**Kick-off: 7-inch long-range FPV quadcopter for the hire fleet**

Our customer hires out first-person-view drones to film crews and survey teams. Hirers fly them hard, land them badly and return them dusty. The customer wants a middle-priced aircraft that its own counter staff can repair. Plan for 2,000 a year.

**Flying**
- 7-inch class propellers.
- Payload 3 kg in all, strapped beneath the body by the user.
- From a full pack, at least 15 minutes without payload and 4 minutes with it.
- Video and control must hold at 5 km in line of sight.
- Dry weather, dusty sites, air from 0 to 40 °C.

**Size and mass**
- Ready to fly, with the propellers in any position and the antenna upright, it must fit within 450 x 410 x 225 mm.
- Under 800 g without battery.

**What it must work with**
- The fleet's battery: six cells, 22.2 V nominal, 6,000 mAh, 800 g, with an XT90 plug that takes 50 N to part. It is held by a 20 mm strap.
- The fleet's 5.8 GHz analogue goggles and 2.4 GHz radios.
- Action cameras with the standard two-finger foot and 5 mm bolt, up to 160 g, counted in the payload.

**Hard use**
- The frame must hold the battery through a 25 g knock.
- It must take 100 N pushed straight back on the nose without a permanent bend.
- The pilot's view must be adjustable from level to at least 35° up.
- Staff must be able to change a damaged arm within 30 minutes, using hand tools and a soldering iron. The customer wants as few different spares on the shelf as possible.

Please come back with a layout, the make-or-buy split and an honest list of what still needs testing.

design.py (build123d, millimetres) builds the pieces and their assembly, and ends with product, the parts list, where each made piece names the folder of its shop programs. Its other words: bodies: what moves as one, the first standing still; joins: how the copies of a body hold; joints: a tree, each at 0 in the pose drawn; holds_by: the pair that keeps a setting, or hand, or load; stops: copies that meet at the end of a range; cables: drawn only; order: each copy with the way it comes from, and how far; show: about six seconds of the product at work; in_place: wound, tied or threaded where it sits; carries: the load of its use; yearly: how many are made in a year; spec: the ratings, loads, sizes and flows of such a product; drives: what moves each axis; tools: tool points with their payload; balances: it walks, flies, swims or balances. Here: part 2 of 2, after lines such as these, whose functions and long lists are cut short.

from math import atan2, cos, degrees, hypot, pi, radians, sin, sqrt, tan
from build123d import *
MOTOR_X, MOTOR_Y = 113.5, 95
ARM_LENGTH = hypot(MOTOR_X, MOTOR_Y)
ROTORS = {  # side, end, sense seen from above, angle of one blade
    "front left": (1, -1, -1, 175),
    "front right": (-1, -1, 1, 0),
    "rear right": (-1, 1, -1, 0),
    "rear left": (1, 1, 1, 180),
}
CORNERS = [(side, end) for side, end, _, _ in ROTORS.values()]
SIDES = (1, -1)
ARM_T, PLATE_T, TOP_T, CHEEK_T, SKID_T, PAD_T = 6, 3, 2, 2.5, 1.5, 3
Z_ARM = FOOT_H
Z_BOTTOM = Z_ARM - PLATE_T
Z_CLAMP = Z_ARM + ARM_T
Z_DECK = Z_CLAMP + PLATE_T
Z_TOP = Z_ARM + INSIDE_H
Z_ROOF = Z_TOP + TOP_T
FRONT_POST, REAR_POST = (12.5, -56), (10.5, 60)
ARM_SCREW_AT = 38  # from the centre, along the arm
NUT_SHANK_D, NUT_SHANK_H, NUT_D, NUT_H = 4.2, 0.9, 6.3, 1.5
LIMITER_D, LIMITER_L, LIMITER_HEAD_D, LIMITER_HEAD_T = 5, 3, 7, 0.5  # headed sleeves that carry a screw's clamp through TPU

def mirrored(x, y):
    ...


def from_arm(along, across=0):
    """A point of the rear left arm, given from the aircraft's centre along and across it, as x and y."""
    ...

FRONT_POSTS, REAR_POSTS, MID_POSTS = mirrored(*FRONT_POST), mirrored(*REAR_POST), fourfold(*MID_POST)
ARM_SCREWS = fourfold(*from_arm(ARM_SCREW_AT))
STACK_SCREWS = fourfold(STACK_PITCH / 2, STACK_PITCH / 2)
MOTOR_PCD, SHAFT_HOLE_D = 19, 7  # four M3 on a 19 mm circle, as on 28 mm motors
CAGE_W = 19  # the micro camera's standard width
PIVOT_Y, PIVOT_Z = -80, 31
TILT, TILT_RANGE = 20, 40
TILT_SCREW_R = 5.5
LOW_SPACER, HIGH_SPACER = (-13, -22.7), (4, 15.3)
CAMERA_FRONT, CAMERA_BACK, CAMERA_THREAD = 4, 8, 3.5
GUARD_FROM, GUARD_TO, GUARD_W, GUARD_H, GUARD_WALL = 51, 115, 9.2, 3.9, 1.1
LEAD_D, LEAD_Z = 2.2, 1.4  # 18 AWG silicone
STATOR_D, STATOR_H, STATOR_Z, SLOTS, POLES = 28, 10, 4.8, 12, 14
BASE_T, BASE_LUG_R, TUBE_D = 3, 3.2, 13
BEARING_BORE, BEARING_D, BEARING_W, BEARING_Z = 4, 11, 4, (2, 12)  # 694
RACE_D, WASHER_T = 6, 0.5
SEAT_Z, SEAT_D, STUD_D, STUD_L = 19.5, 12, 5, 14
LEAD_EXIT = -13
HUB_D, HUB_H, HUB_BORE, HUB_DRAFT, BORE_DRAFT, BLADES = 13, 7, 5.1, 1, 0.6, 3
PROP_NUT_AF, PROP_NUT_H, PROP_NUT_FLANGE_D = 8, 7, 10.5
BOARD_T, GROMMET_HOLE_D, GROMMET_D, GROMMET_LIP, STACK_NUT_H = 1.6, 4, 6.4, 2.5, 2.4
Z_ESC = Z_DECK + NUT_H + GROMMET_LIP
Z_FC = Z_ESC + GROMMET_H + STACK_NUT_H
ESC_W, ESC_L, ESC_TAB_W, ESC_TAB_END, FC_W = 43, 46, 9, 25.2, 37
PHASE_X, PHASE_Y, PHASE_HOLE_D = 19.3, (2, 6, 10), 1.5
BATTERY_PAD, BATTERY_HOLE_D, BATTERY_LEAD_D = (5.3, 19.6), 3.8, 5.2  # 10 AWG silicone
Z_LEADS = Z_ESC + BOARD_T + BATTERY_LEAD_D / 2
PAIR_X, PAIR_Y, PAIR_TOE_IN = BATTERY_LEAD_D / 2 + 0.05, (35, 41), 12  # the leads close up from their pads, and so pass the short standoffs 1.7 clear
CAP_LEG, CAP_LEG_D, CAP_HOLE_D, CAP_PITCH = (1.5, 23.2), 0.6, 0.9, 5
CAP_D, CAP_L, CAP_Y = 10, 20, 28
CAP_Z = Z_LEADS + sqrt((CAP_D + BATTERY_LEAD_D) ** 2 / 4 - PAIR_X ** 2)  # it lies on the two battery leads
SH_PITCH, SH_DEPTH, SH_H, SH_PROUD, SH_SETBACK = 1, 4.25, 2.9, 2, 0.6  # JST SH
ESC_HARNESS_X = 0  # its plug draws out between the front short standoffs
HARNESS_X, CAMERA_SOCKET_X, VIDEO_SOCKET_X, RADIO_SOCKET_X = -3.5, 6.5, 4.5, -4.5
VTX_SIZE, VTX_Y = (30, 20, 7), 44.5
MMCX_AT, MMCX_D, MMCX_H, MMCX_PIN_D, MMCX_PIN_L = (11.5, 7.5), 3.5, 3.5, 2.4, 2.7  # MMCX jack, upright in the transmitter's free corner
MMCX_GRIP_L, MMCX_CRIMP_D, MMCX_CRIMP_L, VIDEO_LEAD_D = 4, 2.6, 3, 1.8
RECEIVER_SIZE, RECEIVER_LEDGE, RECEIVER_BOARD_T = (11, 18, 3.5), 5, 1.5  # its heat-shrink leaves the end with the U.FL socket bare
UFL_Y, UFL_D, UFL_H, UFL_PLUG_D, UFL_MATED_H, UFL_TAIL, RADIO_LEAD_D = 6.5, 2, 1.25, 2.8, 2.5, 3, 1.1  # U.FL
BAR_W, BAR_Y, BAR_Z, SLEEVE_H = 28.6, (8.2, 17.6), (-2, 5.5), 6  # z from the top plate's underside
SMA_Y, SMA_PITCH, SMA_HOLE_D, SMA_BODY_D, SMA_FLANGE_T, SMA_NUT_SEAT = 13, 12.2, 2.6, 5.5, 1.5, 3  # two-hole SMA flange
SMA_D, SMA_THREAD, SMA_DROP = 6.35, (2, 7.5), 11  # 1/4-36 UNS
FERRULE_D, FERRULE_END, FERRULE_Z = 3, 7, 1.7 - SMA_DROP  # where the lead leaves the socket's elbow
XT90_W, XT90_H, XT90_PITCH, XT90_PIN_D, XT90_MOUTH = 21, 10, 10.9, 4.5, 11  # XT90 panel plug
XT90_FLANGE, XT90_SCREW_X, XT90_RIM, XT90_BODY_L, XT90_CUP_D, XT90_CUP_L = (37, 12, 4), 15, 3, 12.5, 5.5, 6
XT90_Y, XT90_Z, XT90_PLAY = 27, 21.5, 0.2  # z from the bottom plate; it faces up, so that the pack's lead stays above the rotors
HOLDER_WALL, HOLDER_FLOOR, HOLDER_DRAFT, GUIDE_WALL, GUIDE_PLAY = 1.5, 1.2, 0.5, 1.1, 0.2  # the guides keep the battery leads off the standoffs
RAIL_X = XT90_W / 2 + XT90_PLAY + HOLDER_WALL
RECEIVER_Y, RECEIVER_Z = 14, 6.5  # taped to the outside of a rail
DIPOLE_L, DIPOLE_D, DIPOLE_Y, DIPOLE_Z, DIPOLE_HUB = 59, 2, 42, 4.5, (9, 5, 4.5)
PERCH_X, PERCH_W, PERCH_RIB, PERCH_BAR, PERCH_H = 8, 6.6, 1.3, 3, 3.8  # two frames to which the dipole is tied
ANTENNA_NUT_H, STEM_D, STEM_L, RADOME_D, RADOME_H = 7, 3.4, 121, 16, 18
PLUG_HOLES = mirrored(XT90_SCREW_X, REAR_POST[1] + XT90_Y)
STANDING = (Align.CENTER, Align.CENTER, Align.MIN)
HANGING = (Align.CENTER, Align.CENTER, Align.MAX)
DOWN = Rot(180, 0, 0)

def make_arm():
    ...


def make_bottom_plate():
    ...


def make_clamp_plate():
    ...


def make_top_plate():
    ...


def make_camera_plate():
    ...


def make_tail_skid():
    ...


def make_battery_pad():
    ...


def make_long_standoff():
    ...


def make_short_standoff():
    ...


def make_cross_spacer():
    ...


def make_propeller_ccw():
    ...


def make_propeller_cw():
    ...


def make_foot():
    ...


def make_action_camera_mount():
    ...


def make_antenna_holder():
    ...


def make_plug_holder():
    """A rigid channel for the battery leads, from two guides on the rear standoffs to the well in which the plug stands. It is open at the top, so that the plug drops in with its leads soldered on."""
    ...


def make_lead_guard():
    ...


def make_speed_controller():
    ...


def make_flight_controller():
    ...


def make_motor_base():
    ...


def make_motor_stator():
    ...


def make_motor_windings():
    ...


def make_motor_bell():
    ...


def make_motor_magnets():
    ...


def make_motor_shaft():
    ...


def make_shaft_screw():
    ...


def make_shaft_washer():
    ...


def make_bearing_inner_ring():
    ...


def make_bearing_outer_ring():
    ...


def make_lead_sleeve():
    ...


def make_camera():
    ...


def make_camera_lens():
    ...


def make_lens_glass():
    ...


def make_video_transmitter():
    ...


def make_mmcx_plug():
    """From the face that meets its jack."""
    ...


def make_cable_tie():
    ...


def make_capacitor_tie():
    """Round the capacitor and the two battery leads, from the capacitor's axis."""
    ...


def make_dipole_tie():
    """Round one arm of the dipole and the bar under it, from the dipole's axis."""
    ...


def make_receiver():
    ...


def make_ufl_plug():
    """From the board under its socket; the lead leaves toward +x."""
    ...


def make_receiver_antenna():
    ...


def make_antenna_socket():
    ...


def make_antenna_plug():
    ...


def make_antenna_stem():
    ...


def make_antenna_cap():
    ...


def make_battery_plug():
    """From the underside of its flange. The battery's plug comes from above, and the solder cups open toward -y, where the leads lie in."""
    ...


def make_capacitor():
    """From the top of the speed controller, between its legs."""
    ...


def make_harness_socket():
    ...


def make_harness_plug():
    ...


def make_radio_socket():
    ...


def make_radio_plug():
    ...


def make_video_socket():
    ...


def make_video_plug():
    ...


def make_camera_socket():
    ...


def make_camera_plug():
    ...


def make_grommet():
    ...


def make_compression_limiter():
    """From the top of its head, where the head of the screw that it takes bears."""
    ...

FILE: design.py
def make_press_nut():
    with BuildPart() as nut:
        Cylinder(NUT_D / 2, NUT_H, align=STANDING)
        Cylinder(NUT_SHANK_D / 2, NUT_SHANK_H, align=HANGING)
        Hole(1.5)
    return nut.part


def hexagon_nut(thread, flats, height, collar=0, flange=0):
    with BuildPart() as nut:
        with BuildSketch():
            RegularPolygon(flats / 2, 6, major_radius=False, rotation=30)
        extrude(amount=height)
        Cone(flats / 2 + 1.7 * height, flats / 2, height, align=STANDING, mode=Mode.INTERSECT)
        if flange:
            Cylinder(flange / 2, 1, align=STANDING)
        if collar:
            with Locations((0, 0, height)):
                Cylinder(flats / 2 - 0.2, collar, align=STANDING)
            fillet(nut.faces().sort_by(Axis.Z)[-1].edges(), collar / 2)
        Hole(thread / 2)
    return nut.part


def make_propeller_nut():
    return hexagon_nut(STUD_D, PROP_NUT_AF, PROP_NUT_H - 2, collar=2, flange=PROP_NUT_FLANGE_D)


def make_spacer_nut():
    return hexagon_nut(3, 5.5, STACK_NUT_H)


def make_stack_lock_nut():
    return hexagon_nut(3, 5.5, STACK_NUT_H, collar=1.6)


def make_flange_nut():
    return hexagon_nut(2, 4, 1.6)


HEADS = {3: (5.7, 1.65, 2), 2: (4, 1.6, 2)}  # diameter, height, recess: ISO 7380, and ISO 7045 for M2


def screw(thread, length):
    head, high, key = HEADS[thread]
    with BuildPart() as part:
        with BuildSketch(Plane.XZ):
            with BuildLine():
                Polyline((0, high), (0, -length), (0.38 * thread, -length), (thread / 2, 0.12 * thread - length), (thread / 2, 0), (head / 2, 0), (head / 2, 0.25))
                RadiusArc((head / 2, 0.25), (0.65 * key, high), -0.6 * head if thread > 2 else -0.4 * head)
                Line((0.65 * key, high), (0, high))
            make_face()
        revolve(axis=Axis.Z)
        with BuildSketch(Plane.XY.offset(high)):
            if thread > 2:
                RegularPolygon(key / 2, 6, major_radius=False)
            else:
                Rectangle(key, key / 4)
                Rectangle(key / 4, key)
        extrude(amount=-0.6 * high, mode=Mode.SUBTRACT)
    return part.part


def make_screw_m3x6():
    return screw(3, 6)


def make_screw_m3x8():
    return screw(3, 8)


def make_motor_screw():
    return screw(3, 12)


def make_outer_arm_screw():
    return screw(3, 14)


def make_inner_arm_screw():
    return screw(3, 16)


def make_stack_screw():
    return screw(3, 25)


def make_plug_screw():
    return screw(3, 30)


def make_camera_screw():
    return screw(2, 5)


def make_flange_screw():
    return screw(2, 8)


# Places

MOTORS = [Pos(side * MOTOR_X, end * MOTOR_Y, Z_CLAMP) * Rot(0, 0, degrees(atan2(end * MOTOR_Y, side * MOTOR_X))) for side, end in CORNERS]
SPINNERS = [Pos(side * MOTOR_X, end * MOTOR_Y, Z_CLAMP) * Rot(0, 0, angle) for side, end, _, angle in ROTORS.values()]
ARMS = [motor * (Pos(0, 0, -ARM_T) if side == end else DOWN) for motor, (side, end) in zip(MOTORS, CORNERS)]  # one shape, two of them turned over
CAMERA = Pos(0, PIVOT_Y, PIVOT_Z) * Rot(-TILT, 0, 0)
SPACERS = [Pos(0, PIVOT_Y + y, PIVOT_Z + z) for y, z in (LOW_SPACER, HIGH_SPACER)]
OUTWARD = [Pos(side * (CAGE_W / 2 + CHEEK_T), 0, 0) * Rot(0, side * 90, 0) for side in SIDES]
CAMERA_SCREWS = [CAMERA * Pos(0, y, 0) * way for way in OUTWARD for y in (0, TILT_SCREW_R)]
ANTENNA_HOLDER, PLUG_HOLDER = Pos(0, REAR_POST[1], Z_TOP), Pos(0, REAR_POST[1], Z_ARM)
SMA = ANTENNA_HOLDER * Pos(0, SMA_Y, BAR_Z[1])
ANTENNA = SMA * Pos(0, 0, SMA_FLANGE_T + SMA_THREAD[0])
XT90 = PLUG_HOLDER * Pos(0, XT90_Y, XT90_Z)
DIPOLE = PLUG_HOLDER * Pos(0, DIPOLE_Y, DIPOLE_Z)
RECEIVER = PLUG_HOLDER * Pos(-RAIL_X, RECEIVER_Y) * Rot(0, HOLDER_DRAFT, 0) * Pos(0, 0, RECEIVER_Z) * Rot(0, -90, 0)
UFL = RECEIVER * Pos(0, UFL_Y, RECEIVER_BOARD_T)
VTX = Pos(0, VTX_Y, Z_ARM)
MMCX = VTX * Pos(*MMCX_AT, VTX_SIZE[2] + MMCX_H)
MOTOR_SCREWS = [motor * hole * Pos(0, 0, -ARM_T - LIMITER_L - LIMITER_HEAD_T) * DOWN for motor in MOTORS for hole in PolarLocations(MOTOR_PCD / 2, 4, 45)]  # 2.5 in the motor's base, their tips 1.1 from its windings
HARNESS_ENDS = [Pos(ESC_HARNESS_X, SH_SETBACK - ESC_L / 2, Z_ESC + BOARD_T), Pos(HARNESS_X, SH_SETBACK - FC_W / 2, Z_FC + BOARD_T)]
CAMERA_SOCKET = Pos(CAMERA_SOCKET_X, SH_SETBACK - FC_W / 2, Z_FC + BOARD_T)
VIDEO_SOCKET, RADIO_SOCKET = (Pos(x, FC_W / 2 - SH_SETBACK, Z_FC + BOARD_T) * Rot(0, 0, 180) for x in (VIDEO_SOCKET_X, RADIO_SOCKET_X))


def at(points, z):
    return [Pos(x, y, z) for x, y in points]


def copies(piece, places, then=Location()):
    return [place * then * piece for place in places]


if __name__ == "__main__":
    assembly = Compound(children=[
        Pos(0, 0, Z_BOTTOM) * make_bottom_plate(),  # Bottom plate-1
        *copies(make_arm(), ARMS),  # Arm
        Pos(0, 0, Z_CLAMP) * make_clamp_plate(),  # Clamp plate-1
        Pos(0, 0, Z_TOP) * make_top_plate(),  # Top plate-1
        Pos(0, 0, Z_ROOF) * make_battery_pad(),  # Battery pad-1
        Pos(0, 0, Z_BOTTOM - SKID_T) * make_tail_skid(),  # Tail skid-1
        *copies(make_camera_plate(), [Pos(x, PIVOT_Y, PIVOT_Z) for x in (CAGE_W / 2, -CAGE_W / 2 - CHEEK_T)], Plane.YZ.location),  # Camera plate
        *copies(make_long_standoff(), at(FRONT_POSTS + REAR_POSTS, Z_ARM)),  # Long standoff
        *copies(make_short_standoff(), at(MID_POSTS, Z_DECK)),  # Short standoff
        *copies(make_cross_spacer(), SPACERS, Pos(-CAGE_W / 2, 0, 0) * Rot(0, 90, 0)),  # Cross spacer
        *copies(make_press_nut(), at(ARM_SCREWS + STACK_SCREWS, Z_DECK)),  # Press nut
        *copies(make_outer_arm_screw(), at(ARM_SCREWS, Z_BOTTOM), DOWN),  # Outer arm screw
        *copies(make_inner_arm_screw(), at(MID_POSTS, Z_BOTTOM), DOWN),  # Inner arm screw
        *copies(make_stack_screw(), at(STACK_SCREWS, Z_CLAMP), DOWN),  # Stack screw
        *copies(make_screw_m3x6(), at(MID_POSTS + REAR_POSTS, Z_ROOF)),  # Screw M3x6
        *copies(make_screw_m3x8(), [place * DOWN for place in at(FRONT_POSTS, Z_BOTTOM)] + at(FRONT_POSTS, Z_ROOF) + [place * way for way in OUTWARD for place in SPACERS] + [place * DOWN for place in at(REAR_POSTS, Z_BOTTOM)]),  # Screw M3x8
        *copies(make_foot(), MOTORS, Pos(0, 0, -ARM_T)),  # Foot
        *copies(make_compression_limiter(), MOTOR_SCREWS),  # Compression limiter
        *copies(make_motor_screw(), MOTOR_SCREWS),  # Motor screw
        *copies(make_lead_guard(), MOTORS, Pos(GUARD_FROM - ARM_LENGTH, 0, 0)),  # Lead guard
        *copies(make_motor_base(), MOTORS),  # Motor base
        *copies(make_motor_stator(), MOTORS),  # Motor stator
        *copies(make_motor_windings(), MOTORS),  # Motor windings
        *copies(make_lead_sleeve(), MOTORS),  # Lead sleeve
        *copies(make_bearing_outer_ring(), [motor * Pos(0, 0, z) for z in BEARING_Z for motor in MOTORS]),  # Bearing outer ring
        *copies(make_bearing_inner_ring(), [motor * Pos(0, 0, z) for z in BEARING_Z for motor in MOTORS]),  # Bearing inner ring
        *copies(make_motor_bell(), SPINNERS),  # Motor bell
        *copies(make_motor_magnets(), SPINNERS),  # Motor magnets
        *copies(make_motor_shaft(), SPINNERS),  # Motor shaft
        *copies(make_shaft_washer(), SPINNERS, Pos(0, 0, BEARING_Z[0] - WASHER_T)),  # Shaft washer
        *copies(make_shaft_screw(), SPINNERS, Pos(0, 0, BEARING_Z[0] - WASHER_T) * DOWN),  # Shaft screw
        *copies(make_propeller_cw(), SPINNERS[0::2], Pos(0, 0, SEAT_Z)),  # Propeller CW
        *copies(make_propeller_ccw(), SPINNERS[1::2], Pos(0, 0, SEAT_Z)),  # Propeller CCW
        *copies(make_propeller_nut(), SPINNERS, Pos(0, 0, SEAT_Z + HUB_H)),  # Propeller nut
        Pos(0, 0, Z_ESC) * make_speed_controller(),  # Speed controller-1
        Pos(0, 0, Z_FC) * make_flight_controller(),  # Flight controller-1
        *copies(make_grommet(), at(STACK_SCREWS, Z_ESC - GROMMET_LIP) + at(STACK_SCREWS, Z_FC - GROMMET_LIP)),  # Grommet
        *copies(make_spacer_nut(), at(STACK_SCREWS, Z_ESC + BOARD_T + GROMMET_LIP)),  # Spacer nut
        *copies(make_stack_lock_nut(), at(STACK_SCREWS, Z_FC + BOARD_T + GROMMET_LIP)),  # Stack lock nut
        Pos(0, CAP_LEG[1], Z_ESC + BOARD_T) * make_capacitor(),  # Capacitor-1
        Pos(0, CAP_Y + CAP_L / 2, CAP_Z) * make_capacitor_tie(),  # Capacitor tie-1
        *copies(make_harness_socket(), HARNESS_ENDS),  # Harness socket
        *copies(make_harness_plug(), HARNESS_ENDS),  # Harness plug
        VIDEO_SOCKET * make_video_socket(),  # Video socket-1
        VIDEO_SOCKET * make_video_plug(),  # Video plug-1
        RADIO_SOCKET * make_radio_socket(),  # Radio socket-1
        RADIO_SOCKET * make_radio_plug(),  # Radio plug-1
        CAMERA_SOCKET * make_camera_socket(),  # Camera socket-1
        CAMERA_SOCKET * make_camera_plug(),  # Camera plug-1
        VTX * make_video_transmitter(),  # Video transmitter-1
        MMCX * make_mmcx_plug(),  # MMCX plug-1
        Pos(0, VTX_Y, Z_BOTTOM) * make_cable_tie(),  # Cable tie-1
        RECEIVER * make_receiver(),  # Receiver-1
        UFL * make_ufl_plug(),  # UFL plug-1
        PLUG_HOLDER * make_plug_holder(),  # Plug holder-1
        XT90 * make_battery_plug(),  # Battery plug-1
        *copies(make_plug_screw(), at(PLUG_HOLES, Z_BOTTOM - SKID_T), DOWN),  # Plug screw
        DIPOLE * make_receiver_antenna(),  # Receiver antenna-1
        *copies(make_dipole_tie(), [DIPOLE * place for place in at(mirrored(PERCH_X, 0), 0)], Rot(0, 0, 90)),  # Dipole tie
        ANTENNA_HOLDER * make_antenna_holder(),  # Antenna holder-1
        SMA * make_antenna_socket(),  # Antenna socket-1
        *copies(make_flange_screw(), [SMA * place for place in at(mirrored(SMA_PITCH / 2, 0), SMA_FLANGE_T)]),  # Flange screw
        *copies(make_flange_nut(), [SMA * place for place in at(mirrored(SMA_PITCH / 2, 0), -SMA_NUT_SEAT)], DOWN),  # Flange nut
        ANTENNA * make_antenna_plug(),  # Antenna plug-1
        ANTENNA * Pos(0, 0, ANTENNA_NUT_H) * make_antenna_stem(),  # Antenna stem-1
        ANTENNA * Pos(0, 0, ANTENNA_NUT_H + STEM_L) * make_antenna_cap(),  # Antenna cap-1
        SPACERS[1] * make_action_camera_mount(),  # Action camera mount-1
        CAMERA * make_camera(),  # Camera-1
        CAMERA * Rot(90, 0, 0) * make_camera_lens(),  # Camera lens-1
        CAMERA * Rot(90, 0, 0) * make_lens_glass(),  # Lens glass-1
        *copies(make_camera_screw(), CAMERA_SCREWS),  # Camera screw
    ])


# The product

def named(piece, *numbers):
    return [f"{piece}-{number}" for number in numbers]


def first(piece, count):
    return named(piece, *range(1, count + 1))


def thread(d, pitch, start, end, male=False):
    return {"male": male, "d": d, "pitch": pitch, "from": list(start), "to": list(end)}


def made(folder, material, finish, **more):
    return {"folder": folder, "material": material, "finish": finish, **more}


def bought(name, material, finish, grams, **more):
    return {"bought": name, "material": material, "finish": finish, "grams": grams, **more}


def put(pieces, way=(0, 0, 1), travel=40):
    return {"put": pieces if isinstance(pieces, list) else [pieces], "from": list(way), "travel": travel}


def fitted(name, *steps):
    return {"group": name, "steps": list(steps)}


def wire(d, finish, *points):
    """A cable through (place, direction) on the frame, or (body, place, direction)."""
    return {"d": d, "finish": finish, "through": [[*(point[:-2] or ["frame"]), [round(v, 2) for v in point[-2]], list(point[-1])] for point in points]}


def on(place, x=0, y=0, z=0):
    return tuple((place * Pos(x, y, z)).position)


def motor_lead(side, end, number):
    """From the motor along the arm, under its guard, and up over the arm screw to a pad of the speed controller."""
    across, z = (number - 1) * (LEAD_D + 0.1), Z_CLAMP + LEAD_Z
    inward = from_arm(-1)
    points = [
        ((*from_arm(ARM_LENGTH + LEAD_EXIT, across), z), (*inward, 0)),
        ((*from_arm(GUARD_FROM + 1, across), z), (*inward, 0)),
        ((*from_arm(ARM_SCREW_AT + 3, across - 1.5), z + 5), (*from_arm(-1, -0.35), 0.4)),
        ((PHASE_X, PHASE_Y[number], Z_ESC + BOARD_T + LEAD_D / 2 + 0.3), (-0.6, -0.8, 0.05)),
    ]
    return wire(LEAD_D, "black rubber", *[[(side * x, end * y, z) for x, y, z in point] for point in points])


def harness_wire(number, finish):
    low, high = (on(place, (number - 3.5) * SH_PITCH, -SH_PROUD, SH_H / 2) for place in HARNESS_ENDS)
    return wire(0.8, finish, (low, FORE), (((low[0] + high[0]) / 2, low[1] - 4.5, (low[2] + high[2]) / 2), (-0.3, 0, 1)), (high, AFT))


def ribbon(socket, colours, *route):
    """Wires that run side by side from a socket at the flight controller's rear edge, through (place, direction, the way in which they lie abreast)."""
    asides = [((len(colours) - 1) / 2 - number) * SH_PITCH for number in range(len(colours))]
    return [wire(0.8, f"{colour} rubber", (on(socket, -aside, -SH_PROUD, SH_H / 2), AFT), *[(Vector(place) + aside * Vector(abreast).normalized(), way) for place, way, abreast in route]) for colour, aside in zip(colours, asides)]


def battery_lead(side, colour):
    """From its pad to the other lead, with it under the capacitor and between the holder's guides, and down to its cup; the bow lets the board move on its grommets."""
    x, y, z = on(XT90, side * XT90_PITCH / 2, 0, -XT90_BODY_L - XT90_CUP_L / 2)
    toe_in = (-side * round(tan(radians(PAIR_TOE_IN)), 2), 1, 0)
    return wire(BATTERY_LEAD_D, f"{colour} rubber", ((side * BATTERY_PAD[0], BATTERY_PAD[1], Z_LEADS), toe_in), *[((side * PAIR_X, along, Z_LEADS), AFT) for along in PAIR_Y],
                ((side * PAIR_X, REAR_POST[1], (Z_LEADS + z) / 2), (0, 1, -0.5)), ((x, y - XT90_H / 2, z), AFT), ((x, y, z), AFT))


def arm_unit(k):
    """An arm with its motor and foot, on which it stands while its root is clamped."""
    foot, holes = FEET[k - 1], range(4 * k - 3, 4 * k + 1)
    return [
        fitted(f"foot {k}", put(foot), put(named("Compression limiter", *holes), BELOW)),
        fitted(f"arm {k}", put(f"Arm-{k}"), put(f"@foot {k}", BELOW), put(STATOR_PARTS[k - 1] + ROTOR_PARTS[k - 1]), put(named("Motor screw", *holes), BELOW)),
        put(f"@arm {k}"),
    ]


UP, BELOW, FORE, AFT, LEFT, RIGHT = (0, 0, 1), (0, 0, -1), (0, -1, 0), (0, 1, 0), (1, 0, 0), (-1, 0, 0)
ARM_METAL, PLATE_METAL = "aluminium 7075-T6", "aluminium 6061-T6"  # the first for arms, top plate and camera plates, which take a crash; the second for the two plates that clamp the arms
LAMINATE = "phenolic laminate"
BLACK, RED, ANODISED, BLACK_ANODISED = "#2b2c2e plastic", "#e8402a plastic", "#a01e28 anodised", "#2b2c2e anodised"
MOTOR = "brushless outrunner motor 2810, 1300 KV, 25.2 V, 40 A, shaft 5"
FPV_CAMERA = "FPV camera 19 mm, 1200 TVL, 5 V 0.6 W"
VIDEO_ANTENNA = "antenna 5.8 GHz, 150 mm, SMA"
KV, RATED_AMPS, PEAK_AMPS, VOLTS = 1300, 25, 40, 22.2
THRUST = 22  # newtons of one rotor at its peak current
UNPLUGGING = 50  # newtons to part an XT90
NUMBERS = range(1, len(ROTORS) + 1)
FEET = first("Foot", 4)
PROPELLERS = ["Propeller CW-1", "Propeller CCW-1", "Propeller CW-2", "Propeller CCW-2"]
STATOR_PARTS = [[f"{part}-{k}" for part in ("Motor base", "Motor stator", "Motor windings", "Lead sleeve")] + named("Bearing outer ring", k, k + 4) for k in NUMBERS]
ROTOR_PARTS = [[f"{part}-{k}" for part in ("Motor bell", "Motor magnets", "Motor shaft", "Shaft washer", "Shaft screw")] + named("Bearing inner ring", k, k + 4) for k in NUMBERS]
CAMERA_PARTS = ["Camera-1", "Camera lens-1", "Lens glass-1"]

product = {
    "name": "FPV quadcopter",
    "yearly": 2000,
    "pieces": {
        "Bottom plate": made("bottom_plate", PLATE_METAL, BLACK_ANODISED),
        "Arm": made("arm", ARM_METAL, BLACK_ANODISED),
        "Clamp plate": made("clamp_plate", PLATE_METAL, BLACK_ANODISED),
        "Top plate": made("top_plate", ARM_METAL, "#43484b anodised"),
        "Camera plate": made("camera_plate", ARM_METAL, "#3a3836 anodised"),
        "Tail skid": made("tail_skid", LAMINATE, BLACK),
        "Battery pad": made("battery_pad", "rubber EPDM", "#474c50 rubber"),
        "Long standoff": made("long_standoff", "aluminium 6061-T6", ANODISED),
        "Short standoff": made("short_standoff", "aluminium 6061-T6", ANODISED),
        "Cross spacer": made("cross_spacer", "aluminium 6061-T6", ANODISED),
        "Propeller CW": made("propeller_cw", "PA6-GF30", "#f04e36 plastic"),
        "Propeller CCW": made("propeller_ccw", "PA6-GF30", "#f04e36 plastic"),
        "Foot": made("foot", "TPU", RED),
        "Action camera mount": made("action_camera_mount", "TPU", RED),
        "Antenna holder": made("antenna_holder", "TPU", "#c8302c plastic"),
        "Plug holder": made("plug_holder", "PA6-GF30", BLACK),
        "Lead guard": made("lead_guard", "PVC", "#454545 plastic"),
        "Speed controller": made("speed_controller", "FR4", "black plastic"),
        "Flight controller": made("flight_controller", "FR4", "black plastic"),
        "Motor base": bought(MOTOR, "aluminium 7075", "black anodised", 5, threads=[thread(3, 0.5, on(hole), on(hole, z=BASE_T)) for hole in PolarLocations(MOTOR_PCD / 2, 4, 45)]),
        "Motor stator": bought(MOTOR, "silicon steel", "dark grey paint", 17),
        "Motor windings": bought(MOTOR, "copper", "#4e2018 paint", 15),
        "Lead sleeve": bought(MOTOR, "polyolefin", "black rubber", 0.2),
        "Bearing outer ring": bought(MOTOR, "bearing steel", "steel", 1.3),
        "Bearing inner ring": bought(MOTOR, "bearing steel", "steel", 0.4),
        "Motor bell": bought(MOTOR, "aluminium and steel", "#3c3d3f anodised", 11),
        "Motor magnets": bought(MOTOR, "neodymium", "nickel", 9),
        "Motor shaft": bought(MOTOR, "hardened steel", "steel", 3.5, threads=[thread(STUD_D, 0.8, (0, 0, SEAT_Z + 5), (0, 0, SEAT_Z + STUD_L), male=True)]),
        "Shaft washer": bought(MOTOR, "brass", "brass", 0.1),
        "Shaft screw": bought(MOTOR, "steel", "blackened steel", 0.4),
        "Propeller nut": bought("flanged nylon-insert lock nut M5", "steel", "blackened steel", 1.6, threads=[thread(STUD_D, 0.8, (0, 0, 0), (0, 0, PROP_NUT_H))]),
        "Camera": bought(FPV_CAMERA, "ABS", "black plastic", 5, threads=[thread(2, 0.4, (side * CAGE_W / 2, y, 0), (side * (CAGE_W / 2 - CAMERA_THREAD), y, 0)) for side in SIDES for y in (0, TILT_SCREW_R)]),
        "Camera lens": bought(FPV_CAMERA, "aluminium", "#23252e anodised", 3.5),
        "Lens glass": bought(FPV_CAMERA, "glass", "#4a4c66 plastic", 0.5),
        "Video transmitter": bought("video transmitter 5.8 GHz 1.6 W, 7 to 26 V, MMCX jack", "aluminium", "black anodised", 10),
        "Receiver": bought("radio control receiver 2.4 GHz, 5 V 0.5 W, U.FL socket, in heat-shrink", "FR4", "black plastic", 1.5),
        "Receiver antenna": bought("dipole antenna 2.4 GHz with U.FL lead", "TPE", "black plastic", 1.5),
        "UFL plug": bought("U.FL plug, crimped on the dipole's lead", "phosphor bronze", "gold", 0.05),
        "MMCX plug": bought("MMCX plug, straight, crimped on the SMA socket's lead", "brass", "gold", 0.4),
        "Antenna socket": bought("SMA flange socket, right angle, with MMCX lead", "brass", "gold", 4, threads=[thread(SMA_D, 0.706, (0, 0, SMA_FLANGE_T + 1), (0, 0, SMA_FLANGE_T + SMA_THREAD[1]), male=True)]),
        "Antenna plug": bought(VIDEO_ANTENNA, "brass", "gold", 1.6, threads=[thread(SMA_D, 0.706, (0, 0, 0), (0, 0, SMA_THREAD[1] - SMA_THREAD[0]))]),
        "Antenna stem": bought(VIDEO_ANTENNA, "copper", "#2e3034 plastic", 6),
        "Antenna cap": bought(VIDEO_ANTENNA, "PC", "#b02434 plastic", 2.5),
        "Battery plug": bought("XT90 panel plug with M3 inserts, 90 A steady, 160 A for 10 s", "PA6", "black plastic", 11, threads=[thread(3, 0.5, (x, 0, 0), (x, 0, XT90_FLANGE[2])) for x, _ in mirrored(XT90_SCREW_X, 0)]),
        "Capacitor": bought("electrolytic capacitor 1000 uF 35 V, low ESR, 10 x 20", "aluminium", "black plastic", 3),
        "Harness socket": bought("JST SH connector, 8 ways", "PA6", "white plastic", 0.2),
        "Harness plug": bought("JST SH connector, 8 ways", "PA6", "white plastic", 0.1),
        "Video socket": bought("JST SH connector, 5 ways", "PA6", "white plastic", 0.1),
        "Video plug": bought("JST SH connector, 5 ways", "PA6", "white plastic", 0.1),
        "Radio socket": bought("JST SH connector, 4 ways", "PA6", "white plastic", 0.1),
        "Radio plug": bought("JST SH connector, 4 ways", "PA6", "white plastic", 0.1),
        "Camera socket": bought("JST SH connector, 3 ways", "PA6", "white plastic", 0.1),
        "Camera plug": bought("JST SH connector, 3 ways", "PA6", "white plastic", 0.1),
        **{name: bought("cable tie 2.5 x 150, nylon, 80 N", "pa66", "black plastic", 0.3, flexible=True) for name in ("Cable tie", "Capacitor tie", "Dipole tie")},
        "Grommet": bought("damping grommet M3 for a 4 mm hole, 1.6 mm board", "silicone", "black rubber", 0.15),
        "Spacer nut": bought("nylon nut M3", "PA6", "black plastic", 0.05, threads=[thread(3, 0.5, (0, 0, 0), (0, 0, STACK_NUT_H))]),
        "Compression limiter": bought("headed compression limiter M3, 5 x 3, head 7 x 0.5", "aluminium", "aluminium", 0.13),
        "Press nut": {"bought": "CLINCH M3", "finish": "blackened steel"},
        "Stack lock nut": {"bought": "ISO10511 M3"},
        "Flange nut": {"bought": "ISO4032 M2"},
        "Flange screw": {"bought": "ISO7045 M2x8 with thread lock"},
        "Stack screw": {"bought": "ISO7380 M3x25", "finish": "blackened steel"},
        **{name: {"bought": f"{size} with thread lock", "finish": "blackened steel"} for name, size in {
            "Screw M3x6": "ISO7380 M3x6", "Screw M3x8": "ISO7380 M3x8", "Motor screw": "ISO7380 M3x12", "Outer arm screw": "ISO7380 M3x14",
            "Inner arm screw": "ISO7380 M3x16", "Plug screw": "ISO7380 M3x30"}.items()},
        "Camera screw": {"bought": "ISO7045 M2x5 with nylon patch", "finish": "blackened steel"},  # fitted dry: the patch spares the camera's ABS case, and still grips after the tilt is reset
    },
    "bodies": {
        "frame": ["Bottom plate-1"],
        **{f"{name} rotor": [*parts, propeller, f"Propeller nut-{k}"] for k, name, parts, propeller in zip(NUMBERS, ROTORS, ROTOR_PARTS, PROPELLERS)},
        "camera": CAMERA_PARTS + first("Camera screw", 4),
    },
    "joins": [
        *[[nut, "Clamp plate-1", "press"] for nut in first("Press nut", 8)],
        *[[limiter, seat, "press"] for limiter, seat in zip(first("Compression limiter", 16), [foot for foot in FEET for _ in range(4)])],
        *[[f"Lead guard-{k}", f"Arm-{k}", "glue"] for k in NUMBERS],
        *[[part, plate, "glue"] for part, plate in (("Battery pad-1", "Top plate-1"), ("Video transmitter-1", "Bottom plate-1"), ("Receiver-1", "Plug holder-1"))],  # adhesive tape
        ["Cable tie-1", "Video transmitter-1", "tie"],
        ["Capacitor tie-1", "Capacitor-1", "tie"],  # it binds the capacitor to the battery leads, which are drawn as cables
        *[["Antenna holder-1", post, "press"] for post in named("Long standoff", 3, 4)],  # a hand's push fit; the top plate and the plug holder hold its sleeves endwise
        *[[tie, part, "tie"] for tie in first("Dipole tie", 2) for part in ("Receiver antenna-1", "Plug holder-1")],
        *[[plug, unit, "press"] for plug, unit in (("UFL plug-1", "Receiver-1"), ("MMCX plug-1", "Video transmitter-1"))],  # pushed on by a finger, against the plugs' own spring rings
        *[[part, "Speed controller-1", "solder"] for part in ("Capacitor-1", "Harness socket-1")],
        *[[part, "Flight controller-1", "solder"] for part in ("Harness socket-2", "Camera socket-1", "Video socket-1", "Radio socket-1")],
    ],
    "joints": [
        *[{"name": name, "type": "hinge", "on": "frame", "moves": f"{name} rotor", "at": [side * MOTOR_X, end * MOTOR_Y, Z_CLAMP + STATOR_Z], "axis": [0, 0, sense]} for name, (side, end, sense, _) in ROTORS.items()],
        {"name": "camera tilt", "type": "hinge", "on": "frame", "moves": "camera", "at": [0, PIVOT_Y, PIVOT_Z], "axis": [-1, 0, 0], "range": [-TILT, TILT_RANGE - TILT], "holds_by": ["Camera screw-1", "Camera plate-1"]},
    ],
    "stops": [{"joint": "camera tilt", "at": angle, "between": ["Camera screw-2", "Camera plate-1"]} for angle in (-TILT, TILT_RANGE - TILT)],
    "drives": [{"joint": name, "by": [f"Motor stator-{k}", f"Motor magnets-{k}"], "rated": round(30 / pi / KV * RATED_AMPS, 2), "peak": round(30 / pi / KV * PEAK_AMPS, 2), "speed": round(6 * KV * VOLTS, -3), "brake": False} for k, name in zip(NUMBERS, ROTORS)],
    "tools": [{"on": "Bottom plate-1", "at": [0, 0, Z_BOTTOM], "payload_kg": 3}],  # strapped under the body by its user
    "balances": True,  # it flies

    # Battery rail: 6S pack, 22.2 V (25.2 V full), by the XT90 (red at its square end, black at its bevelled end) and two 10 AWG leads to the speed controller, its capacitor and its 26 V suppressor.
    #   It gives 18 A empty, 72 A with all four motors at their rated current, which carries the full payload, and 160 A for seconds at their peak.
    #   By the shunt's filtered signal the flight controller holds that peak, easing all four throttles alike; only a fault reaches the 220 A at which the bridges cut off.
    #   Each motor: its own three-phase bridge of 1.4 milliohm transistors, 25 A rated and 40 A peak, by three 18 AWG leads; no brakes or encoders, comparators take the angle from back-EMF.
    #   Flight controller: 0.5 A, its converters included, by the eight-wire harness, which returns four motor signals and carries current sense and telemetry.
    # 12 V rail: step-down converter on the flight controller, 1 A. Video transmitter 0.65 A by five wires (supply, ground, video, its return, control); coaxial lead to the SMA socket.
    # 5 V rail: step-down converter on the flight controller, 2 A. Camera 0.12 A by three wires; receiver 0.1 A by four wires, coaxial lead to the dipole. No two of the board's sockets take the same plug.
    # 3.3 V rails: one regulator on each board, for processors, gyroscope, barometer and video overlay.
    # Stopping: there is no button and no fuse; the radio disarms the motors, loss of the link does the same, and the XT90 isolates.
    "cables": [
        *[motor_lead(side, end, number) for side, end in CORNERS for number in range(3)],
        battery_lead(1, "red"),
        battery_lead(-1, "black"),
        *[harness_wire(number, f"{colour} rubber") for number, colour in enumerate(["red", "black"] + 6 * ["white"])],
        *[wire(0.8, f"{colour} rubber", ("camera", on(CAMERA, k * SH_PITCH, CAMERA_BACK, 4), (0, cos(radians(TILT)), -sin(radians(TILT)))), ((2 + k * SH_PITCH, -50, 25), AFT), (on(CAMERA_SOCKET, k * SH_PITCH, -SH_PROUD, SH_H / 2), (0.3, 1, 0))) for k, colour in ((-1, "red"), (0, "black"), (1, "yellow"))],
        *ribbon(VIDEO_SOCKET, ("red", "black", "yellow", "black", "green"), ((4.5, 27, 40.5), (0, 1, 0.4), LEFT), ((10, 35.5, 37), (0.7, 0.4, -1), (1, -0.5, 0)), ((12, 37, Z_ARM + VTX_SIZE[2]), BELOW, LEFT)),
        *ribbon(RADIO_SOCKET, ("red", "black", "white", "yellow"), ((-4.5, 27, 40.5), (0, 1, 0.4), LEFT), ((-9, 41, 38), (-0.1, 1, -0.4), LEFT), ((-3.5, 59, 30), (0.1, 1, -0.2), LEFT),
                ((-8, 69.5, 28.5), (-1, 0.4, -0.4), (0.5, 1, 0)), (on(RECEIVER, RECEIVER_SIZE[0] / 2, -4, RECEIVER_SIZE[2] / 2), BELOW, AFT)),
        wire(VIDEO_LEAD_D, "black rubber", (on(SMA, 0, -FERRULE_END, FERRULE_Z), FORE), ((5, 56, 39), (1, -0.8, -0.6)), (on(MMCX, z=MMCX_GRIP_L + MMCX_CRIMP_L), BELOW)),
        wire(RADIO_LEAD_D, "black rubber", (on(DIPOLE, 0, -DIPOLE_HUB[1] / 2), FORE), ((-13.5, 94.5, 22), (-0.9, 0.1, 0.6)), ((-19, 90, 24.5), (-0.2, -0.7, 0)),
             ((-17.5, 83, 24.5), (0.7, -0.8, -0.4)), (on(UFL, UFL_TAIL, 0, UFL_MATED_H - 0.75), BELOW)),
    ],
    "order": [
        put("Bottom plate-1"),  # in a nest that carries the heads of the screws from below, so that these stand as pilots
        put(first("Inner arm screw", 4) + named("Screw M3x8", 1, 2, 9, 10), BELOW),
        put(first("Long standoff", 4)),
        *[step for k in NUMBERS for step in arm_unit(k)],
        fitted("clamp", put("Clamp plate-1"), put(first("Press nut", 8)), put(first("Stack screw", 4), BELOW)),
        put("@clamp"),
        put(first("Short standoff", 4)),
        put(first("Outer arm screw", 4), BELOW),
        put("Video transmitter-1", travel=50),
        {"put": ["Cable tie-1"], "in_place": "tied"},
        fitted("cradle", put("Plug holder-1"), put("Receiver-1", RIGHT), put("Receiver antenna-1"), {"put": first("Dipole tie", 2), "in_place": "tied"}, put("UFL plug-1", RIGHT)),
        put("@cradle", travel=50),
        fitted("speed controller", put("Speed controller-1"), put(["Harness socket-1", "Harness plug-1"]), put("Capacitor-1"), {"put": ["Capacitor tie-1"], "in_place": "tied"}, put(first("Grommet", 4))),
        put("@speed controller"),  # the battery leads are soldered to the board and the plug at the bench, before the capacitor; board and plug go down together
        put("Battery plug-1"),
        put("Tail skid-1", BELOW),
        put(first("Plug screw", 2), BELOW),
        put(first("Lead guard", 4)),
        put(first("Spacer nut", 4)),
        fitted("flight controller", put("Flight controller-1"), put(named("Grommet", 5, 6, 7, 8)), put(["Harness socket-2", "Harness plug-2"]), *[put([f"{name} socket-1", f"{name} plug-1"]) for name in ("Camera", "Video", "Radio")]),
        put("@flight controller"),
        put(first("Stack lock nut", 4)),
        fitted("socket", put("Antenna holder-1"), put("Antenna socket-1", AFT), put(first("Flange nut", 2), BELOW), put(first("Flange screw", 2))),
        put("@socket"),
        put("MMCX plug-1"),
        put("Top plate-1"),
        put(first("Screw M3x6", 6)),
        put("Battery pad-1"),
        fitted("nose", put("Camera plate-2"), put(named("Screw M3x8", 7, 8), RIGHT), put(first("Cross spacer", 2), LEFT), put("Action camera mount-1", LEFT), put(CAMERA_PARTS, LEFT), put(named("Camera screw", 3, 4), RIGHT)),
        put("@nose", RIGHT),
        put("Camera plate-1", LEFT),
        put(named("Screw M3x8", 5, 6) + named("Camera screw", 1, 2), LEFT),
        put(named("Screw M3x8", 3, 4)),
        put(["Antenna plug-1", "Antenna stem-1", "Antenna cap-1"]),
        put(PROPELLERS),
        put(first("Propeller nut", 4)),
    ],
    "show": [
        {"move": {"camera tilt": -TILT}, "seconds": 0.6},  # set by hand, with its screws slackened
        {"move": {"camera tilt": TILT_RANGE - TILT}, "seconds": 0.9},
        {"move": {name: 360 for name in ROTORS}, "seconds": 1.5},
        {"move": {name: 3600 for name in ROTORS}, "seconds": 3, "steady": True},
    ],
    "carries": [{"on": ["Battery pad-1"], "newtons": 8}, {"on": ["Bottom plate-1"], "newtons": 30}],
    "spec": {
        "size": [None, None, 200],
        "grams": 760,
        "volts": VOLTS,
        "loads": [{"on": base, "newtons": THRUST, "way": list(UP)} for base in first("Motor base", 4)] + [{"on": "Battery plug-1", "newtons": UNPLUGGING, "way": list(UP)}],
    },
}
